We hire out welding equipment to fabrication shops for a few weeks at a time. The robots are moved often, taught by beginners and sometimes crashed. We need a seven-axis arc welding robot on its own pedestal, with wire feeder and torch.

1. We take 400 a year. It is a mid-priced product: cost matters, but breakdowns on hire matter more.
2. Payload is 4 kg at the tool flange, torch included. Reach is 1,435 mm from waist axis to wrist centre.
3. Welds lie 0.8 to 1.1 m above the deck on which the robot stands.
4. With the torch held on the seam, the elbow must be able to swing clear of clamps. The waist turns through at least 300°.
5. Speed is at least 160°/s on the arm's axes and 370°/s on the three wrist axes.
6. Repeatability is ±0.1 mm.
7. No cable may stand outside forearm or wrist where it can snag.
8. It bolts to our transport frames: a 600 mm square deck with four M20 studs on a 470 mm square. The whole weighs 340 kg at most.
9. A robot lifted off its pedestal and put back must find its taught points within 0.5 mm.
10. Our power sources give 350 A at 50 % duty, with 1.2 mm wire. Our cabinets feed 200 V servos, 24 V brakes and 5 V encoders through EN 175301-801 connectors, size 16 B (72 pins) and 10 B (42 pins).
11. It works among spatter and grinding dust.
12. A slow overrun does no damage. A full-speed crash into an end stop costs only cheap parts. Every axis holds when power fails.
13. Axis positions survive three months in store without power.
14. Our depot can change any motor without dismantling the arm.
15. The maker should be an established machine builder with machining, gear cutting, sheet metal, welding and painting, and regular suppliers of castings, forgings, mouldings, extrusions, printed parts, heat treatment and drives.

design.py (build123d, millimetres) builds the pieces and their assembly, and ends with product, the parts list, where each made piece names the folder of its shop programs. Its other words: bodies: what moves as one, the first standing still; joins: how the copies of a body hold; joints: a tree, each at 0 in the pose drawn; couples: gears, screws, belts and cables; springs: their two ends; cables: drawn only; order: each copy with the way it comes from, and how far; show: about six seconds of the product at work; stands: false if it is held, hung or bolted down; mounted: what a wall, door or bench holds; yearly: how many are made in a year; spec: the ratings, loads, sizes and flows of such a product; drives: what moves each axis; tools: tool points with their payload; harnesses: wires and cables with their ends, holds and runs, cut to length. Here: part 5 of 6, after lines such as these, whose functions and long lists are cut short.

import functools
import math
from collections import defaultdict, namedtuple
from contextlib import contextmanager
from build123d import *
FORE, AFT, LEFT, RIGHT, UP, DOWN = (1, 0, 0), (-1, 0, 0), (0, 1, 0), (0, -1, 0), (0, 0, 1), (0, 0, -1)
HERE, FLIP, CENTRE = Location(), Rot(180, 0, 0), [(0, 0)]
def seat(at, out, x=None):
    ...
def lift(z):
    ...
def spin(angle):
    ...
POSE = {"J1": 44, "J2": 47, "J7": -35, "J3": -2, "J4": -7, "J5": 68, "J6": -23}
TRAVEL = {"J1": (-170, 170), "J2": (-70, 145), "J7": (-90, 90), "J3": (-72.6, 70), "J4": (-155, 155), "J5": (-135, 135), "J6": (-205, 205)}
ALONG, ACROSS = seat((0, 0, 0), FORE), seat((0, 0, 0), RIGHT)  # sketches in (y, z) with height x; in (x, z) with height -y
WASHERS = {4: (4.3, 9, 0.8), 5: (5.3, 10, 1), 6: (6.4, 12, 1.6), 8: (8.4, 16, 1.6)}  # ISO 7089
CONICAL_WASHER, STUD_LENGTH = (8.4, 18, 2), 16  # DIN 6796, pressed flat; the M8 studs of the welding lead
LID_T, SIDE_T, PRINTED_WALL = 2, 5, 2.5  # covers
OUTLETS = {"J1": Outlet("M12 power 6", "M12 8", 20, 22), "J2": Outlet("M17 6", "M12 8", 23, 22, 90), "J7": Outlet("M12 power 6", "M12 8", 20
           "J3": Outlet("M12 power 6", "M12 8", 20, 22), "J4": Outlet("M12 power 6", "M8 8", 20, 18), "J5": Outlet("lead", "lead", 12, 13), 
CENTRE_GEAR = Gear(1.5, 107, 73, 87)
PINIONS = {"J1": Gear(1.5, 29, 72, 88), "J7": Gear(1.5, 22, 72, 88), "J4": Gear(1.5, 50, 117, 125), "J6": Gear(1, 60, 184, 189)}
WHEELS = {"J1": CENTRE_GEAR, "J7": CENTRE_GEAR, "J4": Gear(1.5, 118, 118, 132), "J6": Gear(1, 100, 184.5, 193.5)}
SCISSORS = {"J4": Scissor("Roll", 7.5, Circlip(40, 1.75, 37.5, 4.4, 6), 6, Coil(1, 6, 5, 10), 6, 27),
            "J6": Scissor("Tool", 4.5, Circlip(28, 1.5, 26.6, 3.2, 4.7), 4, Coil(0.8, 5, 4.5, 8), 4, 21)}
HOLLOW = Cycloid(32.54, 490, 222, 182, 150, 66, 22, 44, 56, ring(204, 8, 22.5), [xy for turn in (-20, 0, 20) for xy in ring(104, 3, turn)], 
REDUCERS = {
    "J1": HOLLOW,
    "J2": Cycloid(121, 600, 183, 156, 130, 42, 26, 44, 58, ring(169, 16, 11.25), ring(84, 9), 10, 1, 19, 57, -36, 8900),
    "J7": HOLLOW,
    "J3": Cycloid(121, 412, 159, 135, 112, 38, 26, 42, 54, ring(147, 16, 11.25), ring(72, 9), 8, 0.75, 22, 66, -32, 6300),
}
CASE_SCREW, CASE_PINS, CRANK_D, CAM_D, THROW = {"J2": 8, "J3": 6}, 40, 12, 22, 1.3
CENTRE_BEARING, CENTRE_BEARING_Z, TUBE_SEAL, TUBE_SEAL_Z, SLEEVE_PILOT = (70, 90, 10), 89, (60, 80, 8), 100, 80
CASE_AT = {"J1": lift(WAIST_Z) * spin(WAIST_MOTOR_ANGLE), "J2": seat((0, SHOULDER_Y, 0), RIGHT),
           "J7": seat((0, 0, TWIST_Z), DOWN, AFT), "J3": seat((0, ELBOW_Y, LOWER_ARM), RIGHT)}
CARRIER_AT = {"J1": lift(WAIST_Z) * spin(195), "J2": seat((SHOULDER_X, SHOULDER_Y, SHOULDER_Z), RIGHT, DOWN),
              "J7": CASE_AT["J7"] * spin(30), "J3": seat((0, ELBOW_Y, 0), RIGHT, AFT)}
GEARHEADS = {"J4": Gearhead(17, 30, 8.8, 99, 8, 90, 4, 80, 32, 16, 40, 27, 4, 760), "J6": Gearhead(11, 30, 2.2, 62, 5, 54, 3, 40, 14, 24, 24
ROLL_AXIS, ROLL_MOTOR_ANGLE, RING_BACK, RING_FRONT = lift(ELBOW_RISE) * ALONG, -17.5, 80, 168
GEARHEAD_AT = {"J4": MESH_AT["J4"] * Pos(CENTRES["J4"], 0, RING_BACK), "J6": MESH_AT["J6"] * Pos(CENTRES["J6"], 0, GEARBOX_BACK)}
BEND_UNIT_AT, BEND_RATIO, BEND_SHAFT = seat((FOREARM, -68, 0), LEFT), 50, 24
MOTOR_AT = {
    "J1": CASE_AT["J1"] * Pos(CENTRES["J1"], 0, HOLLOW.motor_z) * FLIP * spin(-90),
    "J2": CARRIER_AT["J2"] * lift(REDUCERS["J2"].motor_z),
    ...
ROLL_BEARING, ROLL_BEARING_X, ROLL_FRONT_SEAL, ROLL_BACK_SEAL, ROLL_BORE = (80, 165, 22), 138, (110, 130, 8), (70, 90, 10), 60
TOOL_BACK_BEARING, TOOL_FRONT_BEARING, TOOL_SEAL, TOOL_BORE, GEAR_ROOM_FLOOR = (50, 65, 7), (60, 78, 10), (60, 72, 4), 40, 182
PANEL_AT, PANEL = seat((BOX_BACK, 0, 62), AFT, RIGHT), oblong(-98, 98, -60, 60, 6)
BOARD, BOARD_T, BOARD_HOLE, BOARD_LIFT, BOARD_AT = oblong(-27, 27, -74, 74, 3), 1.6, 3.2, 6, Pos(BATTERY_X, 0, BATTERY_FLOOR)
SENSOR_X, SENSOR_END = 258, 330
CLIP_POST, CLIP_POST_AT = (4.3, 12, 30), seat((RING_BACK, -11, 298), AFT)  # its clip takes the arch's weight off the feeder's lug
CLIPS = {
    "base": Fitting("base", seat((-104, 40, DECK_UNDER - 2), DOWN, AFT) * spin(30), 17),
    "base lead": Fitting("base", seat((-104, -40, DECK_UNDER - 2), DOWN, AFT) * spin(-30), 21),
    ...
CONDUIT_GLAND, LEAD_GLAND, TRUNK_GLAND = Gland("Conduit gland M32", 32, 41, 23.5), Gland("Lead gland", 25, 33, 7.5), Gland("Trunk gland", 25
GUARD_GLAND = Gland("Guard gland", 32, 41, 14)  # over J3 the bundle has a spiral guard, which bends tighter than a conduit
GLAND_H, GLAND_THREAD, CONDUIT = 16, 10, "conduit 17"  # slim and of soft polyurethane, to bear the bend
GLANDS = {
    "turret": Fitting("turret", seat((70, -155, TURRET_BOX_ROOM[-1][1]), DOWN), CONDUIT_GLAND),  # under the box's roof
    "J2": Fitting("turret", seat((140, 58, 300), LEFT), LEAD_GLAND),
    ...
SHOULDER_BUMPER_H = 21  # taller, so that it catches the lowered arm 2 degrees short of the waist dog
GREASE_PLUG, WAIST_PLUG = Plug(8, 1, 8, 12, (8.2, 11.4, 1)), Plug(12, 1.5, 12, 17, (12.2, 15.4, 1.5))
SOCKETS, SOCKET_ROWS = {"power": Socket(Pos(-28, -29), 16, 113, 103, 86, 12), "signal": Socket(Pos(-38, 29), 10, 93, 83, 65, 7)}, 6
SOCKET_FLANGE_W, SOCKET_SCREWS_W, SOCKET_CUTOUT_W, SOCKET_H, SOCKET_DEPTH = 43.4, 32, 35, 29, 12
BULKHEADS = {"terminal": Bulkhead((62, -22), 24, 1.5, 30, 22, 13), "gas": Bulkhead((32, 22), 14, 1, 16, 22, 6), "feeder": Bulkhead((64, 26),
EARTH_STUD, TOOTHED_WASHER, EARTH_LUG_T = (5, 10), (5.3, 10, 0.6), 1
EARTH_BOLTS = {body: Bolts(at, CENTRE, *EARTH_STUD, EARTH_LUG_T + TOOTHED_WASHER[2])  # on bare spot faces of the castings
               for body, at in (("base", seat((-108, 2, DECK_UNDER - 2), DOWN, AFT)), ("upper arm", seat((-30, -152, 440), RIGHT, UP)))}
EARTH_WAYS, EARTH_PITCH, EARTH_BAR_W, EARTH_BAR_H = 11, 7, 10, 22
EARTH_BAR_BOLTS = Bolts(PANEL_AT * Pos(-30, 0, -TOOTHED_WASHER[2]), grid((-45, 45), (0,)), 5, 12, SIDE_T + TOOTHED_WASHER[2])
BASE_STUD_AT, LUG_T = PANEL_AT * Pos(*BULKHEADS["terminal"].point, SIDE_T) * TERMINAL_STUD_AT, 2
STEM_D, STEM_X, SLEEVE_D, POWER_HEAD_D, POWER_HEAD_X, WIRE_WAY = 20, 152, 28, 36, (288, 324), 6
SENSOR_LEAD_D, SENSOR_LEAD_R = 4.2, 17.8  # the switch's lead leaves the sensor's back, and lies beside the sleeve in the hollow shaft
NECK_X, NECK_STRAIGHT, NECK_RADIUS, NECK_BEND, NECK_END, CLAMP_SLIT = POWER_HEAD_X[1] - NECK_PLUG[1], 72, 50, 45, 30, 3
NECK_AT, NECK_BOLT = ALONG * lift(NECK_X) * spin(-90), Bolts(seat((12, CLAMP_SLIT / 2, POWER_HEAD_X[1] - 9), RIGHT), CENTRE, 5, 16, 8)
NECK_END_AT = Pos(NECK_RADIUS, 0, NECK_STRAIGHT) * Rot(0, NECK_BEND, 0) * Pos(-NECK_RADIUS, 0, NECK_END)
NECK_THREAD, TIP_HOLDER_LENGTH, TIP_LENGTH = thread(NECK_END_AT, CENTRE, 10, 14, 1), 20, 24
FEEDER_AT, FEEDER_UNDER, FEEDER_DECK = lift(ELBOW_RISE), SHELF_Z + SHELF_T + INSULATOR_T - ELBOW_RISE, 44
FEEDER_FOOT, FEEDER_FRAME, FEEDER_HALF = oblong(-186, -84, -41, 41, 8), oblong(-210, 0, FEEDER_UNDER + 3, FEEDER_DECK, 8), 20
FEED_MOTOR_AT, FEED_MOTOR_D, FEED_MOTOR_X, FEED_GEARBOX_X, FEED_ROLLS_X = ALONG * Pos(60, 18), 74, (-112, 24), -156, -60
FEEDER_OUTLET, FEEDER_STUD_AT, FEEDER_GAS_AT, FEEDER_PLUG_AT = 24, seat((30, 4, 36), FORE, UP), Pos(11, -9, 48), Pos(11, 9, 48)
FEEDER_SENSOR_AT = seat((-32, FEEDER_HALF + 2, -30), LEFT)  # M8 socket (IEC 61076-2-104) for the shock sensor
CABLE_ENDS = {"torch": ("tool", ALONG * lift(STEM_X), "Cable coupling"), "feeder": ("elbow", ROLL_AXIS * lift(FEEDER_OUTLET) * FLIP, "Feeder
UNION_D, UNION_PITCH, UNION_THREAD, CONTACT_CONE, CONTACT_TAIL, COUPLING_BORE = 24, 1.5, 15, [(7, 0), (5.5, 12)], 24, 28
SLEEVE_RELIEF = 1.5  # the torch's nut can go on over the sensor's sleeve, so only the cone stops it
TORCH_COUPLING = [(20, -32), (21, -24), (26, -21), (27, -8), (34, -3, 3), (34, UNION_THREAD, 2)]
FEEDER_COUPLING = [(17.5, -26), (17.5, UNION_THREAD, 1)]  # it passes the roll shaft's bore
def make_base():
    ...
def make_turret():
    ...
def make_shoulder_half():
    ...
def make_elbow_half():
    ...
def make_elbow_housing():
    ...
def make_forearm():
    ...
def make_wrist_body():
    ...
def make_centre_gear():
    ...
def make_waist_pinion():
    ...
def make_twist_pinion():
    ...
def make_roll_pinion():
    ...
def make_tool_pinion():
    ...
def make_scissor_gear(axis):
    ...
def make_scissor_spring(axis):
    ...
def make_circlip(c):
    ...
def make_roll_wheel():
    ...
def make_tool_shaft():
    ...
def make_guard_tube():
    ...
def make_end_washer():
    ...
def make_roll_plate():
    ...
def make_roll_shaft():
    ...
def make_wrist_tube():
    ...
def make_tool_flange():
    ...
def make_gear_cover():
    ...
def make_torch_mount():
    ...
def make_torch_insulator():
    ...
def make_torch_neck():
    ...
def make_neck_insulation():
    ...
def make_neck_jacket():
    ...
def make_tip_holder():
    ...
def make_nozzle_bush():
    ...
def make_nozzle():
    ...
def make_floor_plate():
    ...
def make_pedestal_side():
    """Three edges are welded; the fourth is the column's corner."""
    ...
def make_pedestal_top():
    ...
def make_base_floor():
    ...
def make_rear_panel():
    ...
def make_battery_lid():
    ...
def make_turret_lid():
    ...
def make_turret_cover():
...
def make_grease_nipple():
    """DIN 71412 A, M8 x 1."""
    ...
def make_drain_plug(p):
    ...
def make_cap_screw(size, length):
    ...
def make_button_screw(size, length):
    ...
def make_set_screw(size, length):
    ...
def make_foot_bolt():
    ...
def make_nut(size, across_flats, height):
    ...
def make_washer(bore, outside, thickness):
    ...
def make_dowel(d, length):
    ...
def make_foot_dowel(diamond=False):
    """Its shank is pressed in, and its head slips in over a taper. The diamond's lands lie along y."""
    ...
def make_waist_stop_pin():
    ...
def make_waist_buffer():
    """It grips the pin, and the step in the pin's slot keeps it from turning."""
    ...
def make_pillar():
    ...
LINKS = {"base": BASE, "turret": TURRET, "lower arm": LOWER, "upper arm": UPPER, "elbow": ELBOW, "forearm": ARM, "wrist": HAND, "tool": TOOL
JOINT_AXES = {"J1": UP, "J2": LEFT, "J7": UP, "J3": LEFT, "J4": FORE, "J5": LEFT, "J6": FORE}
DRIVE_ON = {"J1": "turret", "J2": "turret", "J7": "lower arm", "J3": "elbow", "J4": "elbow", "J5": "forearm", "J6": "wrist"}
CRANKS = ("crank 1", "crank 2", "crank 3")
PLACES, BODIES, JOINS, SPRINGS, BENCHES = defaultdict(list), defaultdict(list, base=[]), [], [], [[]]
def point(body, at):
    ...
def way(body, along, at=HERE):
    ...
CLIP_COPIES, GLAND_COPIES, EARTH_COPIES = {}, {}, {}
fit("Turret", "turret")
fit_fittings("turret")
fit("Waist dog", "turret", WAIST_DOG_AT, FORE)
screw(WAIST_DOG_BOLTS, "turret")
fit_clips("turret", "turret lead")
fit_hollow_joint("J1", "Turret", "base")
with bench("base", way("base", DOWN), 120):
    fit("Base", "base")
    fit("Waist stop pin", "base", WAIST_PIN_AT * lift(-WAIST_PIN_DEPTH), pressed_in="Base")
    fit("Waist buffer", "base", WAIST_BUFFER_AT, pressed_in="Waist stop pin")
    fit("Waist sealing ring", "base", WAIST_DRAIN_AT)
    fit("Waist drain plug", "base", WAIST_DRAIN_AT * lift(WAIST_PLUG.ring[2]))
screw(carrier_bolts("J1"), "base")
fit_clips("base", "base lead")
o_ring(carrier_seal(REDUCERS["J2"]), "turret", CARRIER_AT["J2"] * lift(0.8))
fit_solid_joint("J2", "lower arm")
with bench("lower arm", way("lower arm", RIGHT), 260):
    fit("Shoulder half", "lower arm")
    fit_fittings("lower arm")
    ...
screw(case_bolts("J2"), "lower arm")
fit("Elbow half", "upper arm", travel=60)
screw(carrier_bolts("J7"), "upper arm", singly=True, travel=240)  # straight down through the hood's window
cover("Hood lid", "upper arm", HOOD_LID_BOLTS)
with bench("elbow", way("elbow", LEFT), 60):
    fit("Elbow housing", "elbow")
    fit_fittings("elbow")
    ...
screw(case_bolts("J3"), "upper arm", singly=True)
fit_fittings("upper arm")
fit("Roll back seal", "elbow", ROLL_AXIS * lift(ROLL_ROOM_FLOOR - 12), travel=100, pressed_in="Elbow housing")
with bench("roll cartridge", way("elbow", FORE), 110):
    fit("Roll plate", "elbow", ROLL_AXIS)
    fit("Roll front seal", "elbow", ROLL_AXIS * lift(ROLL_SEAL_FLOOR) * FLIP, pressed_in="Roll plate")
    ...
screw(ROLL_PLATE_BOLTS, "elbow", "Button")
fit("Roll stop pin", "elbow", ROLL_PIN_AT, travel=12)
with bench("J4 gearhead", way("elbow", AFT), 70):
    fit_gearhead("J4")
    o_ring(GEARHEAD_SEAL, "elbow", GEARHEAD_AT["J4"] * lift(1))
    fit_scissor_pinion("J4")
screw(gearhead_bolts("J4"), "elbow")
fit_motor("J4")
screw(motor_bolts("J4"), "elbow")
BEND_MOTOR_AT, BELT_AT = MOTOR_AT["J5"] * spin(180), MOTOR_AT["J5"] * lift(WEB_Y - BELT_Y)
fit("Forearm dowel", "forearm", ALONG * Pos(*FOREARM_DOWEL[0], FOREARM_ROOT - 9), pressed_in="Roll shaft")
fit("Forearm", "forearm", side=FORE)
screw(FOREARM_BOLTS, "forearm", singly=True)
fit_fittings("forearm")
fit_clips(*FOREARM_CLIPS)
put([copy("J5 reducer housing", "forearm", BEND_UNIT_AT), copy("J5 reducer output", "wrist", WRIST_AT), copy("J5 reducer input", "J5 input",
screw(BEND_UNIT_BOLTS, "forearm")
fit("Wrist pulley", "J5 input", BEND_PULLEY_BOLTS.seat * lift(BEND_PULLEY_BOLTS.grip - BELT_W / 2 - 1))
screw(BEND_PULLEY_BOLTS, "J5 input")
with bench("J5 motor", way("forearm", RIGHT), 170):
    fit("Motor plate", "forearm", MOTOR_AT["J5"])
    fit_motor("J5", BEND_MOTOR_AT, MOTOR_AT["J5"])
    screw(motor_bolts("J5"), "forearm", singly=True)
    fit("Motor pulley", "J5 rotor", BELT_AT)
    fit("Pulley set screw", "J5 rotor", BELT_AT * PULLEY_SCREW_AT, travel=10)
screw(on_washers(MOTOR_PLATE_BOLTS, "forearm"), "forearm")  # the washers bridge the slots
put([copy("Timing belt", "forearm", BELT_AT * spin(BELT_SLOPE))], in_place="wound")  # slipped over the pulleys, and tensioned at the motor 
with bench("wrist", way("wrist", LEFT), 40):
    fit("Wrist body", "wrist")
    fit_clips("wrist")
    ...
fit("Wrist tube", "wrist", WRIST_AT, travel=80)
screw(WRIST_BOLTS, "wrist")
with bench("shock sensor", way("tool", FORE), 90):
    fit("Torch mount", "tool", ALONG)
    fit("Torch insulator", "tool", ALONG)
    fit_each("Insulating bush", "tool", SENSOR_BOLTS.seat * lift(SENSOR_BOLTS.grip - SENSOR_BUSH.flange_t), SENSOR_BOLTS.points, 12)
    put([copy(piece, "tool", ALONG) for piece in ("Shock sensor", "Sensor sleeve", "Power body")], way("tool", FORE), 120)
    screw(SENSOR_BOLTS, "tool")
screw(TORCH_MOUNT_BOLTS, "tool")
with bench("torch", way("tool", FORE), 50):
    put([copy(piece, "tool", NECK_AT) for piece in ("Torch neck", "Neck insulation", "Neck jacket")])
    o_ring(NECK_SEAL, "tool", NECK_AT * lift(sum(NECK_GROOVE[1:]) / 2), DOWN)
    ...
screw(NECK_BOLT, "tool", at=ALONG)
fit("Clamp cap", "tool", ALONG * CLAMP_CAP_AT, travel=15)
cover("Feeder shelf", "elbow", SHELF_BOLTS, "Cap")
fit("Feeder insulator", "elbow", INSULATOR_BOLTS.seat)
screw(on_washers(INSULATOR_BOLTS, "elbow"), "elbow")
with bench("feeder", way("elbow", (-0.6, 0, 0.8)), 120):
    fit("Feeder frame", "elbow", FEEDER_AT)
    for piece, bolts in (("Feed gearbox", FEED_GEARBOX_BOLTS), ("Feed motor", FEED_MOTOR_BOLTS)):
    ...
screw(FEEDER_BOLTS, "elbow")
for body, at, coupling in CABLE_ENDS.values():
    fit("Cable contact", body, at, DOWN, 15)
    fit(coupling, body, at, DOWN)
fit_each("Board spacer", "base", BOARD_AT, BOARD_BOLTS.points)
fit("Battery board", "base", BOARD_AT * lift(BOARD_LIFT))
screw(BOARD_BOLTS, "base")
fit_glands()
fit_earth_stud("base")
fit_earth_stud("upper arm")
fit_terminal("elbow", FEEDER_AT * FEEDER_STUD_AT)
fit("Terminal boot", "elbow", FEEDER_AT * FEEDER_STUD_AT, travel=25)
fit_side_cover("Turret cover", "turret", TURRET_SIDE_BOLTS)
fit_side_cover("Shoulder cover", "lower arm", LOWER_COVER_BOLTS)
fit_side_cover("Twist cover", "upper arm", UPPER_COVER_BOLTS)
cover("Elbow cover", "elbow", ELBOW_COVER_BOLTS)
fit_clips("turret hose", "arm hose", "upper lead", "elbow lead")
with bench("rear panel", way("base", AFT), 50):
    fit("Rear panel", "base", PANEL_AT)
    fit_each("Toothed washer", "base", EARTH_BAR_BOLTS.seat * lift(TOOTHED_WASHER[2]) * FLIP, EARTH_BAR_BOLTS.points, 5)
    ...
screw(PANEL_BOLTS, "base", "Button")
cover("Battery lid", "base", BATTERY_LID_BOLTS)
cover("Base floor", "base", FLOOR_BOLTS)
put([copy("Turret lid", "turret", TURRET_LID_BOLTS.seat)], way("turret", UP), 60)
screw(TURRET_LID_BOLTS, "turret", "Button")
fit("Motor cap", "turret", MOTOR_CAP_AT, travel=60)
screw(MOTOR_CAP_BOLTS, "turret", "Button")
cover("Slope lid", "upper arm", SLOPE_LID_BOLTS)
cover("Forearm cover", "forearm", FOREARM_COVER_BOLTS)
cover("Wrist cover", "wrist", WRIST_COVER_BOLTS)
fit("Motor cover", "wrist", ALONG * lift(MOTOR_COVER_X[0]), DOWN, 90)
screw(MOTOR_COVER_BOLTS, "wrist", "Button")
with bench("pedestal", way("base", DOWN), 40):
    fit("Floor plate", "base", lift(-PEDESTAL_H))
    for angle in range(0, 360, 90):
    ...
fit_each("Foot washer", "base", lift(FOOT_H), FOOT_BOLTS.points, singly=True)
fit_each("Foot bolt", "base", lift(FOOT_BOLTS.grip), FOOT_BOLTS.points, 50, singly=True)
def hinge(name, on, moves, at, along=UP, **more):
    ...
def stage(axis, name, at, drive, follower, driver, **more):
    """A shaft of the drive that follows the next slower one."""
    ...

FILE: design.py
for (axis, along), inner, outer in zip(JOINT_AXES.items(), LINKS, list(LINKS)[1:]):
    hinge(axis, inner, outer, HERE, along, range=[end - POSE[axis] for end in TRAVEL[axis]])
for axis, pinion, gear, output in (("J1", "Waist pinion-1", "Centre gear-1", "carrier"), ("J7", "Twist pinion-1", "Centre gear-2", "carrier")):
    stage(axis, "input", CASE_AT[axis], axis, f"{axis} reducer input-1", f"{axis} reducer {output}-1", ratio=-HOLLOW.ratio, unit=True)
    stage(axis, "rotor", MOTOR_AT[axis] * FLIP, f"{axis} input", pinion, gear, ratio=-CENTRE_GEAR.teeth / PINIONS[axis].teeth)
for axis, sense, output in (("J2", 1, "case"), ("J3", -1, "carrier")):  # seen from the carrier, the ratio is one less
    for k, (crank, at) in enumerate(zip(CRANKS, crank_places(REDUCERS[axis])), 1):
        stage(axis, crank, CARRIER_AT[axis] * at, axis, f"{axis} reducer crank-{k}", f"{axis} reducer {output}-1", ratio=-sense * CASE_PINS, unit=True)
    stage(axis, "rotor", MOTOR_AT[axis], f"{axis} crank 1", f"{axis} reducer input-1", f"{axis} reducer crank-1", ratio=(1 - REDUCERS[axis].ratio) / CASE_PINS, unit=True)
for axis, pinion, gear in (("J4", "Roll pinion-1", "Roll wheel-1"), ("J6", "Tool pinion-1", "Tool shaft-1")):
    stage(axis, "input", GEARHEAD_AT[axis], axis, pinion, gear, ratio=-WHEELS[axis].teeth / PINIONS[axis].teeth)
    stage(axis, "rotor", MOTOR_AT[axis], f"{axis} input", f"{axis} wave generator-1", f"{axis} gearhead output-1", ratio=-GEARHEADS[axis].ratio, unit=True)
stage("J5", "input", BEND_UNIT_AT, "J5", "J5 reducer input-1", "J5 reducer output-1", ratio=-BEND_RATIO, unit=True)
stage("J5", "rotor", MOTOR_AT["J5"] * FLIP, "J5 input", "Motor pulley-1", "Wrist pulley-1", belt="Timing belt-1")

# ================================================================ wiring
# The cabinet and the welding supply are not part of the arm, and their cables end at the rear panel.
#   200 V, three phases, from one servo stage each   power socket    each motor's U, V and W, at the amps in WINDINGS (peaks three times that)
#   protective earth                                 PE contacts     earth bar and rear panel; from there base, elbow half and each motor, on no ordinary pin of the sockets
#   24 V, 3.6 A in all, from one brake output each   power socket    each motor's brake; the stop circuit cuts both rails, and the brakes drop
#   5 V, 0.1 A each, and a serial pair               signal socket   each encoder, in two twisted pairs under a screen
#   3.6 V from the battery board                     board's J1      each encoder's turn counter
#   arc, 350 A at 50 % duty, 113 V peak when idle    welding socket  feeder's stud, torch cable, power body, neck, contact tip; it returns by the work lead
#   42 V, 2.5 A and 24 V, 0.3 A                      feeder socket   feed motor; gas valve, and the shock sensor by its own lead from the feeder
# Each screen has a pin of its own at every plug, from the encoder's frame to the cabinet's screen bar. Fuses, breakers and the two-channel stop
# circuit are in the cabinet. Base and elbow half are earthed at a screw in the casting; the other links by the PE wires of their motors.
# The arm's wiring parts at plug pairs in the elbow's cable box and in the forearm's belt room, so elbow, wrist and belt come off on their own.
WINDINGS = {"J1": (18, 5.2, 0.7), "J2": (16, 8.9, 0.9), "J7": (22, 2.8, 0.4), "J3": (20, 3.5, 0.7), "J4": (22, 1.3, 0.3), "J5": (24, 1.3, 0.3), "J6": (24, 0.6, 0.3)}  # AWG, A, brake A
ARC_AMPS = round(350 * math.sqrt(0.5))  # what heats the leads as much without end
LAID_AFTER = "Battery board-1"


def covered(cover, *route):
    return {"via": list(route), "cover": cover}


def via(body, *points):
    return [point(body, at) for at in points]


def cellar_loop(side):
    """Each bundle lies in a free loop on its own side of the cellar, which takes part of the twist, before it rises through J1."""
    return via("base", *[(x, side * y, z) for x, y, z in ((-98, 83, 26), (-46, 116, 20), (12, 94, 18), (22, 46, 22), (4, 13, 62), (0, 11, 125))])


def lead_end(piece, body, at, by, out=UP, **more):
    return {"on": f"{piece}-1", "by": by, "at": point(body, at), "out": way(body, out, at), "row": way(body, LEFT if out != FORE else UP, at), **more}


def panel_end(piece, at, depth, by, **more):
    return lead_end("Rear panel", "base", PANEL_AT * at * lift(SIDE_T - depth), by, DOWN, drawn=f"{piece}-1", **more)


def earth_end(body):
    return lead_end("Earth stud", body, EARTH_BOLTS[body].seat * lift(TOOTHED_WASHER[2]), "ring M5", FORE, on=EARTH_COPIES[body], row=way(body, UP, EARTH_BOLTS[body].seat))

def clipped(name):
    body, at = CLIPS[name].body, CLIPS[name].seat * clip_eye(CLIPS[name].size)
    return {"by": CLIP_COPIES[name], "at": point(body, at), "along": way(body, UP, at)}


def glanded(name):
    body, at = GLANDS[name].body, GLANDS[name].seat * lift(GLAND_H - 6)
    return {"by": GLAND_COPIES[name], "after": GLAND_COPIES[name], "at": point(body, at), "along": way(body, UP, at)}


def fork(body, at, along):
    return {"at": point(body, at), "along": way(body, along, at if isinstance(at, Location) else HERE)}


def motor_ends(*axes):
    return {f"{axis} {kind}": lead_end(f"{axis} brake", DRIVE_ON[axis], (BEND_MOTOR_AT if axis == "J5" else MOTOR_AT[axis]) * motor_socket(axis, side), plug)
            for axis in axes for kind, side, plug in zip(("power", "encoder"), (1, -1), OUTLETS[axis])}


# The plug pairs for power and encoders lie side by side along x, against the casting; z points to the motors. turn: of their rows from y
Pair = namedtuple("Pair", "piece body seat apart turn plugs")
TWO_AXES, ONE_AXIS = ("Micro-Fit 2x6", "Micro-Fit 2x7"), ("Micro-Fit 2x3", "Micro-Fit 2x4")
PAIRS = {"J3 J4": Pair("Elbow housing", "elbow", seat((117, -123, 200), UP), 11, 0, TWO_AXES), "J5 J6": Pair("Elbow housing", "elbow", seat((139, -123, 200), UP), 11, 0, TWO_AXES),
         "J5 lead": Pair("Forearm", "forearm", seat((245, -120, -2), UP, LEFT), 16, 90, ONE_AXIS), "J6 lead": Pair("Forearm", "forearm", seat((400, -87, -16), FORE, UP), 16, 90, ONE_AXIS)}


def pair_ends(names, fed_by=None):
    """The halves toward the cabinet, or those that mate with them."""
    ends = {}
    for name in names:
        p = PAIRS[name]
        for kind, side, plug in zip(("power", "encoder"), (1, -1), p.plugs):
            ends[f"{name} {kind}"] = lead_end(p.piece, p.body, p.seat * Pos(side * p.apart / 2, 0) * spin(p.turn), plug, UP if fed_by else DOWN, keyed="marked with its axes",
                                              **{"mates": f"{fed_by}.{name} {kind}"} if fed_by else {})
    return ends


def tails(hold, name, *lengths, past=()):
    return [covered("sleeve", hold, length, *past, f"{name} {kind}") for kind, length in zip(("power", "encoder"), lengths)]


def wire_motor(harness, axis, *stations, mm2=0.14, d=3.6):
    """One motor's wires between two stations; a station is a name and the motor's place in its plugs. mm2 and d are the encoder cable's."""
    (start, first), (end, second), (gauge, amps, brake) = *stations, WINDINGS[axis]
    cores = [("U", gauge, "red", amps), ("V", gauge, "white", amps), ("W", gauge, "black", amps), ("PE", gauge, "green-yellow", 0),
             ("BRAKE+", max(gauge, 22), "brown", brake), ("BRAKE-", max(gauge, 22), "blue", brake)]
    for pin, (net, size, colour, load) in enumerate(cores, 1):
        source = f"earth bar.{first + 1}" if (start, net) == ("panel", "PE") else f"{start} power.{6 * first + pin}"
        harness["wires"].append([net if net == "PE" else f"{axis}_{net}", source, f"{end} power.{6 * second + pin}", f"AWG{size} PTFE {colour}", load])
    for pin, (net, colour) in enumerate(((f"{axis}_BAT", "orange"), ("BAT0V", "grey")), 1):
        source = f"battery.{2 * first + pin}" if start == "panel" else f"{start} encoder.{7 * first + 5 + pin}"
        harness["wires"].append([net, source, f"{end} encoder.{7 * second + 5 + pin}", f"AWG28 PTFE {colour}"])
    signals = [("5V", "red", 0.1), ("0V", "black", 0.1), ("SD+", "blue", 0.05), ("SD-", "white", 0.05), ("SCREEN", "screen", 0)]
    harness["cables"].append({"kind": f"2x2x{mm2} screened twisted pair robot cable", "d": d, "from": f"{start} encoder", "to": f"{end} encoder",
                              "cores": [[f"{axis}_{net}", str((5 if start == "panel" else 7) * first + pin), str(7 * second + pin), colour, load]
                                        for pin, (net, colour, load) in enumerate(signals, 1)]})


ARM_HARNESS = {
    "name": "Arm", "after": LAID_AFTER,
    "ends": {"panel power": panel_end("Power socket", SOCKETS["power"].at, SOCKET_DEPTH, "heavy-duty 72", amps=10),
             "panel encoder": panel_end("Signal socket", SOCKETS["signal"].at, SOCKET_DEPTH, "heavy-duty 42", amps=10),
             **{f"{kind} PE": lead_end(f"{kind.title()} socket", "base", PANEL_AT * s.at * lift(SIDE_T) * socket_earth(s), "ferrule") for kind, s in SOCKETS.items()},
             "earth bar": lead_end("Earth bar", "base", EARTH_BAR_BOLTS.seat * lift(-EARTH_BAR_H) * spin(90), "ferrule", DOWN, pitch=EARTH_PITCH),
             "earth": earth_end("base"), "arm earth": earth_end("upper arm"), "battery": {"board": "Battery board-1", "ref": "J1"},
             **motor_ends("J1", "J2", "J7"), **pair_ends(["J3 J4", "J5 J6"])},
    "holds": {
        **{name: clipped(name) for name in ("base", "turret")}, **{f"{name} gland": glanded(name) for name in GLANDS if name != "trunk"},
        "box": fork("base", (-196, 20, 38), FORE), "J1": fork("turret", (-105, -35, 200), LEFT), "J2": fork("turret", (112, 104, 302), AFT),
        "J7": fork("lower arm", (-128, -100, 211), (0.1, 1, 0.2)), "elbow box": fork("elbow", (77, -127, 168), FORE)},
    "runs": [
        ["panel power", 125, "box"], ["panel encoder", 138, "box"], ["battery", 110, "box"], ["earth", 85, "box"], ["arm earth", 100, "upper arm gland"], ["box", 95, "base"],
        ["earth bar", 112, "box"], ["power PE", 130, "box"], ["signal PE", 145, "box"],
        covered("sleeve", "base", 550, *cellar_loop(1), *via("turret", (10, 2, 200), (4, -38, 236)), "turret"),
        ["turret", 150, *via("turret", (18, -132, 216), (48, -153, 208)), "turret gland"],
        covered("sleeve", "turret", 225, *via("turret", (-20, -128, 252), (-85, -105, 235)), "J1"),
        covered("sleeve", "turret", 365, *via("turret", (-5, -120, 250), (-12, -70, 258), (50, 0, 243), (135, 20, 295)), "J2 gland", 48, "J2"),
        covered(CONDUIT, "turret gland", 416, *via("turret", (88, -162, 365), (160, -164, 440)), "lower arm gland"),
        covered("sleeve", "lower arm gland", 690, *via("lower arm", (44, -140, 241), (42, -116, 251), (38, -92, 228), (32, -72, 196), (24, -38, 180), (18, -2, 200), (16, 6, 245)),
                *via("upper arm", (8, 14, 345), (0, 6, 400), (-12, -40, 445), (-26, -125, 475)), "upper arm gland"),
        covered("sleeve", "lower arm gland", 205, *via("lower arm", (18, -148, 250), (-20, -146, 222), (-50, -132, 203)), "J7 gland", 42, "J7"),
        covered("spiral", "upper arm gland", 229, *via("elbow", (6, -142, 30)), "elbow gland"), ["elbow gland", 48, "elbow box"],
        *tails("J1", "J1", 90, 73), *tails("J2", "J2", 90, 100, past=via("turret", (82, 106, 328))), *tails("J7", "J7", 80, 72), *tails("elbow box", "J3 J4", 59, 49), *tails("elbow box", "J5 J6", 84, 73)],
    "wires": [["PE", f"earth bar.{clamp}", f"{end}.1", f"AWG{size} PTFE green-yellow"]
              for clamp, (end, size) in enumerate((("arm earth", 20), ("earth", 14), ("signal PE", 14), ("power PE", 14)), len(WINDINGS) + 1)],
    "cables": []}
ELBOW_HARNESS = {
    "name": "Elbow", "after": LAID_AFTER,
    "ends": {**pair_ends(["J3 J4", "J5 J6"], "Arm"), **motor_ends("J3", "J4"), **pair_ends(["J5 lead", "J6 lead"])},
    "holds": {**{name: clipped(name) for name in ("elbow", "neck", "beam", "web")}, "gland": glanded("trunk"), "elbow box": fork("elbow", (85, -134, 262), AFT),
              "J3": fork("elbow", (-62, 34, 42), DOWN), "J4": fork("elbow", (62, 96, 204), LEFT), "belt room": fork("forearm", (316, -107, 4), FORE)},
    "runs": [
        *tails("elbow box", "J3 J4", 79, 65), *tails("elbow box", "J5 J6", 97, 88), ["elbow box", 107, *via("elbow", (56, -137, 252), (46, -128, 226)), "gland"],
        covered("sleeve", "gland", 160, *via("elbow", (55, -45, 180)), "elbow"),
        covered("sleeve", "elbow", 145, *via("elbow", (55, 78, 145), (20, 62, 120)), "neck", 80, "J3"), covered("sleeve", "elbow", 70, *via("elbow", (68, 72, 180)), "J4"),
        covered("sleeve", "elbow", 420, *via("elbow", (52, 68, 166), (40, 40, 168), (64, 12, 177), (100, 0, 177)),
                *via("forearm", (180, -10, -20), (235, -35, -38), (258, -85, -44)), "beam"),
        ["beam", 48, "belt room", 105, *via("forearm", (346, -104, -25)), "web"], *tails("J3", "J3", 75, 53), *tails("J4", "J4", 35, 61), *tails("belt room", "J6 lead", 83, 87),
        *tails("web", "J5 lead", 88, 94)],
    "wires": [], "cables": []}
BEND_MOTOR_LEAD = {
    "name": "J5 motor", "after": LAID_AFTER, "ends": {**pair_ends(["J5 lead"], "Elbow"), **motor_ends("J5")}, "holds": {"J5": fork("forearm", (252, -88, 44), LEFT)},
    "runs": [*tails("J5", "J5 lead", 50, 61), *tails("J5", "J5", 77, 77)], "wires": [], "cables": []}
TOOL_MOTOR_LEAD = {
    "name": "J6 motor", "after": LAID_AFTER, "ends": {**pair_ends(["J6 lead"], "Elbow"), **motor_ends("J6")},
    "holds": {"plugs": fork("forearm", (464, -112, -18), FORE), "tip": clipped("tip"), "wrist": clipped("wrist"), "J6": fork("wrist", (140, -28, -62), DOWN)},
    "runs": [*tails("plugs", "J6 lead", 66, 65),
             ["plugs", 42, "tip"],
             covered("sleeve", "tip", 316, *via("forearm", (570, -114, -12), (620, -114, -4), (640, -95, 0)), *via("wrist", (0, -50, 0), (25, -36, 0), (60, -40, 3)), "wrist"),
             covered("sleeve", "wrist", 115, *via("wrist", (135, -45, 0), (140, -34, -30)), "J6"), *tails("J6", "J6", 65, 60)],
    "wires": [], "cables": []}
for k, axis in enumerate(WINDINGS):
    station = next(((name, name.split().index(axis)) for name in ("J3 J4", "J5 J6") if axis in name), (axis, 0))
    wire_motor(ARM_HARNESS, axis, ("panel", k), station)
    if station[0] in PAIRS:
        wire_motor(ELBOW_HARNESS, axis, station, (f"{axis} lead" if OUTLETS[axis].power == "lead" else axis, 0))
wire_motor(BEND_MOTOR_LEAD, "J5", ("J5 lead", 0), ("J5", 0))
wire_motor(TOOL_MOTOR_LEAD, "J6", ("J6 lead", 0), ("J6", 0), mm2=0.08, d=2.8)  # finer, for the twist of J5

ARC_CORES = 4  # loose fine-stranded cores in one lug bear the twist of J1, which one thick lead would not
FEEDER_WIRES = [("FEED+", "red", 2.5), ("FEED-", "black", 2.5), ("VALVE+", "brown", 0.3), ("VALVE-", "blue", 0.3), ("SHOCK+", "white", 0.02), ("SHOCK-", "grey", 0.02)]
WELDING_HARNESS = {
    "name": "Welding", "after": LAID_AFTER,
    "ends": {"socket": lead_end("Terminal bulkhead", "base", BASE_STUD_AT, "ring M8", FORE),
             "gas": lead_end("Gas bulkhead", "base", PANEL_AT * Pos(*BULKHEADS["gas"].point, SIDE_T - BULKHEADS["gas"].inside), "fitting", DOWN),
             "control": panel_end("Feeder bulkhead", Pos(*BULKHEADS["feeder"].point), BULKHEADS["feeder"].inside, "M17 8"),
             "stud": lead_end("Feeder frame", "elbow", FEEDER_AT * FEEDER_STUD_AT, "ring M8", FORE),
             "valve": lead_end("Feeder frame", "elbow", FEEDER_AT * FEEDER_GAS_AT, "fitting"),
             "feeder": lead_end("Feeder frame", "elbow", FEEDER_AT * FEEDER_PLUG_AT, "M12 power 6")},
    "holds": {**{name: clipped(name) for name in ("base lead", "turret lead", "post")},
              **{name: clipped(name) | {"after": CLIP_COPIES[name]} for name in ("turret hose", "arm hose", "upper lead", "elbow lead")},
              "box": fork("base", (-172, -18, 30), FORE), "arch": fork("elbow", (32, 14, 338), DOWN)},
    "runs": [
        ["socket", 105, "box"], ["gas", 135, "box"], ["control", 145, "box"],
        ["box", 67, "base lead"], covered("sleeve", "base lead", 560, *cellar_loop(-1), *via("turret", (-10, -6, 200), (-30, -35, 240)), "turret lead"),
        covered("sleeve", "turret lead", 190, *via("turret", (-24, -180, 208), (10, -222, 215)), "turret hose",
                450, *via("turret", (160, -285, 390), (160, -277, 483)), "arm hose",
                786, *via("lower arm", (-48, -170, 242), (-18, -80, 210), (-9, -28, 210), (-8, -7, 250)),
                *via("upper arm", (-3, -10, 345), (0, -45, 400), (-5, -170, 395), (0, -198, 440)), "upper lead",
                450, *via("elbow", (50, -250, 70)), "elbow lead",
                368, *via("elbow", (95, -160, 305), (60, -88, 376), (44, -20, 410), (38, 24, 380)), "arch"),
        covered("sleeve", "arch", 43, "post", 52, "stud"), covered("sleeve", "arch", 100, "valve"), covered("sleeve", "arch", 52, "feeder")],
    "wires": [["ARC", "socket.1", "stud.1", "16 mm2 silicone black", ARC_AMPS / ARC_CORES]] * ARC_CORES
    + [[net, f"control.{pin}", f"feeder.{pin}", f"AWG20 PTFE {colour}", load] for pin, (net, colour, load) in enumerate(FEEDER_WIRES, 1)],
    "cables": [{"kind": "PA12 hose 6x4", "d": 6, "from": "gas", "to": "valve"}]}  # for 100 C: it shares its sleeve with the arc's cores

TORCH_WAY, TORCH_STRANDS = [(180, -2, -6), (290, -13, 4), (373, -25, 26), (458, -30, 46), (540, -24, 43), (600, -10, 16), (645, -2, -33)], 9
BREAKOUTS, CRIMP_END = {"torch": 54, "feeder": 48}, CONTACT_TAIL + 5  # from each socket's mouth
# Ropes of fine copper are crimped in one contact round the tube that carries gas and liner, once the union nuts are threaded on.
# The shock sensor's own red lead rides along under the cable's zip sleeve, and leaves it before each nut
TORCH_CABLE = {
    "name": "Torch", "after": "Feeder coupling-1",
    "ends": {**{name: lead_end("Cable contact", body, at * lift(-CONTACT_TAIL), "ferrule", DOWN, on=f"Cable contact-{k}", amps=350, mm2=95, pitch=0, fitted_in_place=True)
                for k, (name, (body, at, _)) in enumerate(CABLE_ENDS.items(), 1)},
             "sensor": lead_end("Shock sensor", "tool", ALONG * Pos(SENSOR_LEAD_R, 0, SENSOR_X), "lead", DOWN),
             "sensor plug": lead_end("Feeder frame", "elbow", FEEDER_AT * FEEDER_SENSOR_AT, "M8 3", exit=way("elbow", FORE), fitted_in_place=True)},
    "holds": {**{f"{name} fork": fork(body, at * lift(-BREAKOUTS[name]), UP) for name, (body, at, _) in CABLE_ENDS.items()},
              "grip": {"by": "Cable coupling-1", **fork("tool", ALONG * Pos(SENSOR_LEAD_R, 0, STEM_X), UP)}},
    "runs": [covered("sleeve", "feeder", BREAKOUTS["feeder"] - CRIMP_END, "feeder fork", 686, *via("forearm", *TORCH_WAY), "torch fork", BREAKOUTS["torch"] - CRIMP_END, "torch"),
             covered("red sleeve", "torch fork", 61, "grip", 107, "sensor"), covered("red sleeve", "feeder fork", 145, "sensor plug")],
    "wires": [["ARC", "feeder.1", "torch.1", "10 mm2 silicone black", ARC_AMPS / TORCH_STRANDS]] * TORCH_STRANDS,
    "cables": [{"kind": f"PTFE hose 7x{WIRE_WAY} black", "d": 7, "from": "feeder", "to": "torch"},
               {"kind": "2x0.14 robot cable red", "d": 3.6, "from": "sensor plug", "to": "sensor", "cores": [["SHOCK+", "1", "1", "brown", 0.02], ["SHOCK-", "3", "2", "blue", 0.02]]}]}
# One steel spiral 4 x 1.6 leads the 1.2 mm wire without a joint from the feed rolls through cable, power body and neck into the contact tip's funnel.
# It is pushed in from the feeder's end, whose cone holds its nipple. Only what stands out of the torch cable is drawn, and wire and drum are left out
LINER = [{"d": 4, "finish": "bright steel", "through": [[body, point(body, at), way(body, UP, at)] for at in places]} for body, places in (
    ("elbow", [ROLL_AXIS * lift(x) for x in (FEED_ROLLS_X, FEEDER_OUTLET + CONTACT_TAIL)]),
    ("tool", [ALONG * lift(STEM_X - CONTACT_TAIL), *[NECK_AT * at for at in (HERE, lift(NECK_STRAIGHT), NECK_END_AT * lift(-NECK_END), NECK_END_AT * lift(TIP_HOLDER_LENGTH - 7))]]))]
FEED_MOTOR_LEAD = {
    "name": "Feed motor",
    "ends": {"motor": lead_end("Feed motor", "elbow", FEEDER_AT * FEED_MOTOR_AT * seat((0, -FEED_MOTOR_D / 2, -66), RIGHT), "lead"),
             "frame": lead_end("Feeder frame", "elbow", FEEDER_AT * seat((-66, FEEDER_HALF, -37), LEFT), "JST XH 2")},
    "runs": [["motor", 50, "frame"]],
    "wires": [["FEED+", "frame.1", "motor.1", "AWG22 red", 2.5], ["FEED-", "frame.2", "motor.2", "AWG22 black", 2.5]]}
HARNESSES = [ARM_HARNESS, ELBOW_HARNESS, BEND_MOTOR_LEAD, TOOL_MOTOR_LEAD, WELDING_HARNESS, TORCH_CABLE, FEED_MOTOR_LEAD]

if __name__ == "__main__":
    assembly = Compound(children=[
        *[place * make_floor_plate() for place in PLACES["Floor plate"]],  # Floor plate
        *[place * make_pedestal_side() for place in PLACES["Pedestal side"]],  # Pedestal side
        *[place * make_pedestal_top() for place in PLACES["Pedestal top"]],  # Pedestal top
        *[place * make_base() for place in PLACES["Base"]],  # Base
        *[place * make_turret() for place in PLACES["Turret"]],  # Turret
        *[place * make_shoulder_half() for place in PLACES["Shoulder half"]],  # Shoulder half
        *[place * make_elbow_half() for place in PLACES["Elbow half"]],  # Elbow half
        *[place * make_elbow_housing() for place in PLACES["Elbow housing"]],  # Elbow housing
        *[place * make_forearm() for place in PLACES["Forearm"]],  # Forearm
        *[place * make_wrist_body() for place in PLACES["Wrist body"]],  # Wrist body
        *[place * make_base_floor() for place in PLACES["Base floor"]],  # Base floor
        *[place * make_battery_lid() for place in PLACES["Battery lid"]],  # Battery lid
        *[place * make_stop_strut() for place in PLACES["Stop strut"]],  # Stop strut
        *[place * make_hose_bracket() for place in PLACES["Hose bracket"]],  # Hose bracket
        *[place * make_rear_panel() for place in PLACES["Rear panel"]],  # Rear panel
        *[place * make_turret_lid() for place in PLACES["Turret lid"]],  # Turret lid
        *[place * make_turret_cover() for place in PLACES["Turret cover"]],  # Turret cover
        *[place * make_shoulder_cover() for place in PLACES["Shoulder cover"]],  # Shoulder cover
        *[place * make_twist_cover() for place in PLACES["Twist cover"]],  # Twist cover
        *[place * make_elbow_cover() for place in PLACES["Elbow cover"]],  # Elbow cover
        *[place * make_hood_lid() for place in PLACES["Hood lid"]],  # Hood lid
        *[place * make_slope_lid() for place in PLACES["Slope lid"]],  # Slope lid
        *[place * make_forearm_cover() for place in PLACES["Forearm cover"]],  # Forearm cover
        *[place * make_roll_plate() for place in PLACES["Roll plate"]],  # Roll plate
        *[place * make_gear_cover() for place in PLACES["Gear cover"]],  # Gear cover
        *[place * make_stop_block() for place in PLACES["Stop block"]],  # Stop block
        *[place * make_motor_cap() for place in PLACES["Motor cap"]],  # Motor cap
        *[place * make_wrist_cover() for place in PLACES["Wrist cover"]],  # Wrist cover
        *[place * make_motor_cover() for place in PLACES["Motor cover"]],  # Motor cover
        *[place * make_centre_gear() for place in PLACES["Centre gear"]],  # Centre gear
        *[place * make_waist_pinion() for place in PLACES["Waist pinion"]],  # Waist pinion
        *[place * make_twist_pinion() for place in PLACES["Twist pinion"]],  # Twist pinion
        *[place * make_roll_pinion() for place in PLACES["Roll pinion"]],  # Roll pinion
        *[place * make_scissor_gear("J4") for place in PLACES["Roll scissor gear"]],  # Roll scissor gear
        *[place * make_scissor_spring("J4") for place in PLACES["Roll spring"]],  # Roll spring
        *[place * make_circlip(SCISSORS["J4"].circlip) for place in PLACES["Roll circlip"]],  # Roll circlip
        *[place * make_roll_wheel() for place in PLACES["Roll wheel"]],  # Roll wheel
        *[place * make_tool_pinion() for place in PLACES["Tool pinion"]],  # Tool pinion
        *[place * make_scissor_gear("J6") for place in PLACES["Tool scissor gear"]],  # Tool scissor gear
        *[place * make_scissor_spring("J6") for place in PLACES["Tool spring"]],  # Tool spring
        *[place * make_circlip(SCISSORS["J6"].circlip) for place in PLACES["Tool circlip"]],  # Tool circlip
        *[place * make_tool_shaft() for place in PLACES["Tool shaft"]],  # Tool shaft
        *[place * make_roll_shaft() for place in PLACES["Roll shaft"]],  # Roll shaft
        *[place * make_guard_tube() for place in PLACES["Guard tube"]],  # Guard tube
        *[place * make_end_washer() for place in PLACES["End washer"]],  # End washer
        *[place * make_tool_flange() for place in PLACES["Tool flange"]],  # Tool flange
        *[place * make_motor_plate() for place in PLACES["Motor plate"]],  # Motor plate
        *[place * make_feeder_shelf() for place in PLACES["Feeder shelf"]],  # Feeder shelf
        *[place * make_wrist_tube() for place in PLACES["Wrist tube"]],  # Wrist tube
        *[place * make_torch_mount() for place in PLACES["Torch mount"]],  # Torch mount
        *[place * make_torch_insulator() for place in PLACES["Torch insulator"]],  # Torch insulator
        *[place * make_insulating_bush() for place in PLACES["Insulating bush"]],  # Insulating bush
        *[place * make_clamp_cap() for place in PLACES["Clamp cap"]],  # Clamp cap
        *[place * make_bearing_shim() for place in PLACES["Bearing shim"]],  # Bearing shim
        *[place * make_torch_neck() for place in PLACES["Torch neck"]],  # Torch neck
        *[place * make_neck_insulation() for place in PLACES["Neck insulation"]],  # Neck insulation
        *[place * make_neck_jacket() for place in PLACES["Neck jacket"]],  # Neck jacket
        *[place * make_tip_holder() for place in PLACES["Tip holder"]],  # Tip holder
        *[place * make_nozzle_bush() for place in PLACES["Nozzle bush"]],  # Nozzle bush
        *[place * make_feeder_insulator() for place in PLACES["Feeder insulator"]],  # Feeder insulator
        *[place * make_nozzle() for place in PLACES["Nozzle"]],  # Nozzle
        *[place * make_battery_board() for place in PLACES["Battery board"]],  # Battery board
        *[place * make_stator("J1") for place in PLACES["J1 stator"]],  # J1 stator
        *[place * make_rotor("J1") for place in PLACES["J1 rotor"]],  # J1 rotor
        *[place * make_brake("J1") for place in PLACES["J1 brake"]],  # J1 brake
        *[place * make_encoder("J1") for place in PLACES["J1 encoder"]],  # J1 encoder
        *[place * make_stator("J2") for place in PLACES["J2 stator"]],  # J2 stator
        *[place * make_rotor("J2") for place in PLACES["J2 rotor"]],  # J2 rotor
        *[place * make_brake("J2") for place in PLACES["J2 brake"]],  # J2 brake
        *[place * make_encoder("J2") for place in PLACES["J2 encoder"]],  # J2 encoder
        *[place * make_stator("J7") for place in PLACES["J7 stator"]],  # J7 stator
        *[place * make_rotor("J7") for place in PLACES["J7 rotor"]],  # J7 rotor
        *[place * make_brake("J7") for place in PLACES["J7 brake"]],  # J7 brake
        *[place * make_encoder("J7") for place in PLACES["J7 encoder"]],  # J7 encoder
        *[place * make_stator("J3") for place in PLACES["J3 stator"]],  # J3 stator
        *[place * make_rotor("J3") for place in PLACES["J3 rotor"]],  # J3 rotor
        *[place * make_brake("J3") for place in PLACES["J3 brake"]],  # J3 brake
        *[place * make_encoder("J3") for place in PLACES["J3 encoder"]],  # J3 encoder
        *[place * make_stator("J4") for place in PLACES["J4 stator"]],  # J4 stator
        *[place * make_rotor("J4") for place in PLACES["J4 rotor"]],  # J4 rotor
        *[place * make_brake("J4") for place in PLACES["J4 brake"]],  # J4 brake
        *[place * make_encoder("J4") for place in PLACES["J4 encoder"]],  # J4 encoder
        *[place * make_stator("J5") for place in PLACES["J5 stator"]],  # J5 stator
        *[place * make_rotor("J5") for place in PLACES["J5 rotor"]],  # J5 rotor
        *[place * make_brake("J5") for place in PLACES["J5 brake"]],  # J5 brake
        *[place * make_encoder("J5") for place in PLACES["J5 encoder"]],  # J5 encoder
        *[place * make_stator("J6") for place in PLACES["J6 stator"]],  # J6 stator
        *[place * make_rotor("J6") for place in PLACES["J6 rotor"]],  # J6 rotor
        *[place * make_brake("J6") for place in PLACES["J6 brake"]],  # J6 brake
        *[place * make_encoder("J6") for place in PLACES["J6 encoder"]],  # J6 encoder
        *[place * make_reducer_case("J1") for place in PLACES["J1 reducer case"]],  # J1 reducer case
        *[place * make_reducer_carrier("J1") for place in PLACES["J1 reducer carrier"]],  # J1 reducer carrier
        *[place * make_input_sleeve() for place in PLACES["J1 reducer input"]],  # J1 reducer input
        *[place * make_reducer_case("J2") for place in PLACES["J2 reducer case"]],  # J2 reducer case
        *[place * make_reducer_carrier("J2") for place in PLACES["J2 reducer carrier"]],  # J2 reducer carrier
        *[place * make_input_gear("J2") for place in PLACES["J2 reducer input"]],  # J2 reducer input
        *[place * make_reducer_crank("J2") for place in PLACES["J2 reducer crank"]],  # J2 reducer crank
        *[place * make_reducer_case("J7") for place in PLACES["J7 reducer case"]],  # J7 reducer case
        *[place * make_reducer_carrier("J7") for place in PLACES["J7 reducer carrier"]],  # J7 reducer carrier
        *[place * make_input_sleeve() for place in PLACES["J7 reducer input"]],  # J7 reducer input
        *[place * make_reducer_case("J3") for place in PLACES["J3 reducer case"]],  # J3 reducer case
        *[place * make_reducer_carrier("J3") for place in PLACES["J3 reducer carrier"]],  # J3 reducer carrier
        *[place * make_input_gear("J3") for place in PLACES["J3 reducer input"]],  # J3 reducer input
        *[place * make_reducer_crank("J3") for place in PLACES["J3 reducer crank"]],  # J3 reducer crank
        *[place * make_gearhead_housing("J4") for place in PLACES["J4 gearhead housing"]],  # J4 gearhead housing
        *[place * make_gearhead_output("J4") for place in PLACES["J4 gearhead output"]],  # J4 gearhead output
        *[place * make_wave_generator("J4") for place in PLACES["J4 wave generator"]],  # J4 wave generator
        *[place * make_gearhead_housing("J6") for place in PLACES["J6 gearhead housing"]],  # J6 gearhead housing
        *[place * make_gearhead_output("J6") for place in PLACES["J6 gearhead output"]],  # J6 gearhead output
        *[place * make_wave_generator("J6") for place in PLACES["J6 wave generator"]],  # J6 wave generator
        *[place * make_bend_housing() for place in PLACES["J5 reducer housing"]],  # J5 reducer housing
        *[place * make_bend_output() for place in PLACES["J5 reducer output"]],  # J5 reducer output
        *[place * make_bend_input() for place in PLACES["J5 reducer input"]],  # J5 reducer input
        *[place * make_motor_pulley() for place in PLACES["Motor pulley"]],  # Motor pulley
        *[place * make_wrist_pulley() for place in PLACES["Wrist pulley"]],  # Wrist pulley
        *[place * make_timing_belt() for place in PLACES["Timing belt"]],  # Timing belt
        *[place * make_roller_ring(inner=False) for place in PLACES["Roll bearing outer ring"]],  # Roll bearing outer ring
        *[place * make_roller_ring(inner=True) for place in PLACES["Roll bearing inner ring"]],  # Roll bearing inner ring
        *[place * make_bearing_ring(CENTRE_BEARING, inner=True) for place in PLACES["Centre bearing inner ring"]],  # Centre bearing inner ring
        *[place * make_bearing_ring(CENTRE_BEARING, inner=False) for place in PLACES["Centre bearing outer ring"]],  # Centre bearing outer ring
        *[place * make_bearing_ring(TOOL_BACK_BEARING, inner=True) for place in PLACES["Tool back bearing inner ring"]],  # Tool back bearing inner ring
        *[place * make_bearing_ring(TOOL_BACK_BEARING, inner=False) for place in PLACES["Tool back bearing outer ring"]],  # Tool back bearing outer ring
        *[place * make_bearing_ring(TOOL_FRONT_BEARING, inner=True) for place in PLACES["Tool front bearing inner ring"]],  # Tool front bearing inner ring
        *[place * make_bearing_ring(TOOL_FRONT_BEARING, inner=False) for place in PLACES["Tool front bearing outer ring"]],  # Tool front bearing outer ring
        *[place * make_shaft_seal(TUBE_SEAL) for place in PLACES["Tube seal"]],  # Tube seal
        *[place * make_shaft_seal(ROLL_FRONT_SEAL) for place in PLACES["Roll front seal"]],  # Roll front seal
        *[place * make_shaft_seal(ROLL_BACK_SEAL) for place in PLACES["Roll back seal"]],  # Roll back seal
        *[place * make_shaft_seal(TOOL_SEAL) for place in PLACES["Tool seal"]],  # Tool seal
        *[place * make_shock_sensor() for place in PLACES["Shock sensor"]],  # Shock sensor
        *[place * make_sensor_sleeve() for place in PLACES["Sensor sleeve"]],  # Sensor sleeve
        *[place * make_power_body() for place in PLACES["Power body"]],  # Power body

        *[place * make_coupling(TORCH_COUPLING, lead_slot=True, relief=SLEEVE_RELIEF) for place in PLACES["Cable coupling"]],  # Cable coupling
        *[place * make_coupling(FEEDER_COUPLING) for place in PLACES["Feeder coupling"]],  # Feeder coupling
        *[place * make_cable_contact() for place in PLACES["Cable contact"]],  # Cable contact
        *[place * make_terminal_boot() for place in PLACES["Terminal boot"]],  # Terminal boot
        *[place * make_contact_tip() for place in PLACES["Contact tip"]],  # Contact tip
        *[place * make_feeder_frame() for place in PLACES["Feeder frame"]],  # Feeder frame
        *[place * make_feeder_door() for place in PLACES["Feeder door"]],  # Feeder door
        *[place * make_feed_motor() for place in PLACES["Feed motor"]],  # Feed motor
        *[place * make_feed_gearbox() for place in PLACES["Feed gearbox"]],  # Feed gearbox
        *[place * make_panel_socket(SOCKETS["power"]) for place in PLACES["Power socket"]],  # Power socket
        *[place * make_panel_socket(SOCKETS["signal"]) for place in PLACES["Signal socket"]],  # Signal socket
        *[place * make_bulkhead("terminal") for place in PLACES["Terminal bulkhead"]],  # Terminal bulkhead
        *[place * make_lock_nut("terminal") for place in PLACES["Terminal lock nut"]],  # Terminal lock nut
        *[place * make_bulkhead("gas") for place in PLACES["Gas bulkhead"]],  # Gas bulkhead
        *[place * make_lock_nut("gas") for place in PLACES["Gas lock nut"]],  # Gas lock nut
        *[place * make_bulkhead("feeder") for place in PLACES["Feeder bulkhead"]],  # Feeder bulkhead
        *[place * make_lock_nut("feeder") for place in PLACES["Feeder lock nut"]],  # Feeder lock nut
        *[place * make_clip(6) for place in PLACES["Cable clip 6"]],  # Cable clip 6
        *[place * make_clip(8) for place in PLACES["Cable clip 8"]],  # Cable clip 8
        *[place * make_clip(9) for place in PLACES["Cable clip 9"]],  # Cable clip 9
        *[place * make_clip(13) for place in PLACES["Cable clip 13"]],  # Cable clip 13
        *[place * make_clip(17) for place in PLACES["Cable clip 17"]],  # Cable clip 17
        *[place * make_clip(19) for place in PLACES["Cable clip 19"]],  # Cable clip 19
        *[place * make_clip(21) for place in PLACES["Cable clip 21"]],  # Cable clip 21
        *[place * make_gland(CONDUIT_GLAND) for place in PLACES["Conduit gland M32"]],  # Conduit gland M32
        *[place * make_gland(LEAD_GLAND) for place in PLACES["Lead gland"]],  # Lead gland
        *[place * make_gland(TRUNK_GLAND) for place in PLACES["Trunk gland"]],  # Trunk gland
        *[place * make_gland(GUARD_GLAND) for place in PLACES["Guard gland"]],  # Guard gland
        *[place * make_bumper(22) for place in PLACES["Bumper 22"]],  # Bumper 22
        *[place * make_bumper(36) for place in PLACES["Bumper 36"]],  # Bumper 36
        *[place * make_bumper(36, SHOULDER_BUMPER_H) for place in PLACES["Shoulder bumper"]],  # Shoulder bumper
        *[place * make_roll_stop_pin() for place in PLACES["Roll stop pin"]],  # Roll stop pin
        *[place * make_grommet() for place in PLACES["Grommet"]],  # Grommet
        *[place * make_hole_plug() for place in PLACES["Hole plug"]],  # Hole plug
        *[place * make_grease_nipple() for place in PLACES["Grease nipple"]],  # Grease nipple
        *[place * make_drain_plug(GREASE_PLUG) for place in PLACES["Drain plug"]],  # Drain plug
        *[place * make_washer(*GREASE_PLUG.ring) for place in PLACES["Sealing ring"]],  # Sealing ring
        *[place * make_drain_plug(WAIST_PLUG) for place in PLACES["Waist drain plug"]],  # Waist drain plug
        *[place * make_washer(*WAIST_PLUG.ring) for place in PLACES["Waist sealing ring"]],  # Waist sealing ring
        *[place * make_pillar() for place in PLACES["Pillar"]],  # Pillar
        *[place * make_washer(*TOOTHED_WASHER) for place in PLACES["Toothed washer"]],  # Toothed washer
        *[place * make_washer(BOARD_HOLE, 6, BOARD_LIFT) for place in PLACES["Board spacer"]],  # Board spacer
        *[place * make_foot_bolt() for place in PLACES["Foot bolt"]],  # Foot bolt
        *[place * make_washer(17, 30, 3) for place in PLACES["Foot washer"]],  # Foot washer
        *[place * make_nut(8, 13, 6.8) for place in PLACES["Terminal nut"]],  # Terminal nut
        *[place * make_washer(*WASHERS[8]) for place in PLACES["Terminal washer"]],  # Terminal washer
        *[place * make_washer(*CONICAL_WASHER) for place in PLACES["Conical washer"]],  # Conical washer
        *[place * make_washer(*CLIP_POST) for place in PLACES["Clip post"]],  # Clip post
        *[place * make_earth_bar() for place in PLACES["Earth bar"]],  # Earth bar
        *[place * make_dowel(5, 16) for place in PLACES["Forearm dowel"]],  # Forearm dowel
        *[place * make_dowel(4, 10) for place in PLACES["Tool dowel"]],  # Tool dowel
        *[place * make_foot_dowel() for place in PLACES["Foot dowel"]],  # Foot dowel
        *[place * make_foot_dowel(diamond=True) for place in PLACES["Diamond dowel"]],  # Diamond dowel
        *[place * make_waist_stop_pin() for place in PLACES["Waist stop pin"]],  # Waist stop pin
        *[place * make_waist_buffer() for place in PLACES["Waist buffer"]],  # Waist buffer
        *[place * make_waist_dog() for place in PLACES["Waist dog"]],  # Waist dog
        *[place * make_cap_screw(*EARTH_STUD) for place in PLACES["Earth stud"]],  # Earth stud
        *[place * make_set_screw(4, 5) for place in PLACES["Pulley set screw"]],  # Pulley set screw
        *[place * make_set_screw(6, 6) for place in PLACES["Grease set screw"]],  # Grease set screw
        *[place * make_washer(*WASHERS[6]) for place in PLACES["Washer M6"]],  # Washer M6
        *[place * make_washer(*WASHERS[5]) for place in PLACES["Washer M5"]],  # Washer M5
        *[place * make_washer(*WASHERS[4]) for place in PLACES["Washer M4"]],  # Washer M4
        *[place * make_button_screw(4, 8) for place in PLACES["Button screw M4x8"]],  # Button screw M4x8
        *[place * make_button_screw(4, 10) for place in PLACES["Button screw M4x10"]],  # Button screw M4x10
        *[place * make_button_screw(4, 12) for place in PLACES["Button screw M4x12"]],  # Button screw M4x12
        *[place * make_button_screw(4, 40) for place in PLACES["Button screw M4x40"]],  # Button screw M4x40
        *[place * make_button_screw(5, 10) for place in PLACES["Button screw M5x10"]],  # Button screw M5x10
        *[place * make_button_screw(5, 12) for place in PLACES["Button screw M5x12"]],  # Button screw M5x12
        *[place * make_button_screw(5, 16) for place in PLACES["Button screw M5x16"]],  # Button screw M5x16
        *[place * make_cap_screw(3, 6) for place in PLACES["Cap screw M3x6"]],  # Cap screw M3x6
        *[place * make_cap_screw(3, 10) for place in PLACES["Cap screw M3x10"]],  # Cap screw M3x10
        *[place * make_cap_screw(3, 14) for place in PLACES["Cap screw M3x14"]],  # Cap screw M3x14
        *[place * make_cap_screw(3, 16) for place in PLACES["Cap screw M3x16"]],  # Cap screw M3x16
        *[place * make_cap_screw(4, 10) for place in PLACES["Cap screw M4x10"]],  # Cap screw M4x10
        *[place * make_cap_screw(4, 12) for place in PLACES["Cap screw M4x12"]],  # Cap screw M4x12
        *[place * make_cap_screw(4, 16) for place in PLACES["Cap screw M4x16"]],  # Cap screw M4x16
        *[place * make_cap_screw(4, 20) for place in PLACES["Cap screw M4x20"]],  # Cap screw M4x20
        *[place * make_cap_screw(4, 35) for place in PLACES["Cap screw M4x35"]],  # Cap screw M4x35
        *[place * make_cap_screw(4, 40) for place in PLACES["Cap screw M4x40"]],  # Cap screw M4x40
        *[place * make_cap_screw(5, 12) for place in PLACES["Cap screw M5x12"]],  # Cap screw M5x12
        *[place * make_cap_screw(5, 14) for place in PLACES["Cap screw M5x14"]],  # Cap screw M5x14
        *[place * make_cap_screw(5, 16) for place in PLACES["Cap screw M5x16"]],  # Cap screw M5x16
        *[place * make_cap_screw(5, 20) for place in PLACES["Cap screw M5x20"]],  # Cap screw M5x20
        *[place * make_cap_screw(5, 25) for place in PLACES["Cap screw M5x25"]],  # Cap screw M5x25
        *[place * make_cap_screw(5, 30) for place in PLACES["Cap screw M5x30"]],  # Cap screw M5x30
        *[place * make_cap_screw(5, 35) for place in PLACES["Cap screw M5x35"]],  # Cap screw M5x35
        *[place * make_cap_screw(5, 40) for place in PLACES["Cap screw M5x40"]],  # Cap screw M5x40
        *[place * make_cap_screw(5, 50) for place in PLACES["Cap screw M5x50"]],  # Cap screw M5x50
        *[place * make_cap_screw(6, 16) for place in PLACES["Cap screw M6x16"]],  # Cap screw M6x16
        *[place * make_cap_screw(6, 20) for place in PLACES["Cap screw M6x20"]],  # Cap screw M6x20
        *[place * make_cap_screw(6, 25) for place in PLACES["Cap screw M6x25"]],  # Cap screw M6x25
        *[place * make_cap_screw(6, 40) for place in PLACES["Cap screw M6x40"]],  # Cap screw M6x40
        *[place * make_cap_screw(8, 20) for place in PLACES["Cap screw M8x20"]],  # Cap screw M8x20
        *[place * make_cap_screw(8, 25) for place in PLACES["Cap screw M8x25"]],  # Cap screw M8x25
        *[place * make_cap_screw(8, 30) for place in PLACES["Cap screw M8x30"]],  # Cap screw M8x30
        *[place * make_cap_screw(10, 35) for place in PLACES["Cap screw M10x35"]],  # Cap screw M10x35
        *[place * make_cap_screw(10, 40) for place in PLACES["Cap screw M10x40"]],  # Cap screw M10x40
        *[place * make_o_ring(13, 1.5) for place in PLACES["O-ring 13x1.5"]],  # O-ring 13x1.5
        *[place * make_o_ring(62.8, 2) for place in PLACES["O-ring 62.8x2"]],  # O-ring 62.8x2
        *[place * make_o_ring(67.5, 1.5) for place in PLACES["O-ring 67.5x1.5"]],  # O-ring 67.5x1.5
        *[place * make_o_ring(80, 1.5) for place in PLACES["O-ring 80x1.5"]],  # O-ring 80x1.5
        *[place * make_o_ring(92.5, 1.5) for place in PLACES["O-ring 92.5x1.5"]],  # O-ring 92.5x1.5
        *[place * make_o_ring(98, 2) for place in PLACES["O-ring 98x2"]],  # O-ring 98x2
        *[place * make_o_ring(107.5, 1.5) for place in PLACES["O-ring 107.5x1.5"]],  # O-ring 107.5x1.5
        *[place * make_o_ring(116, 2) for place in PLACES["O-ring 116x2"]],  # O-ring 116x2
        *[place * make_o_ring(124, 3) for place in PLACES["O-ring 124x3"]],  # O-ring 124x3
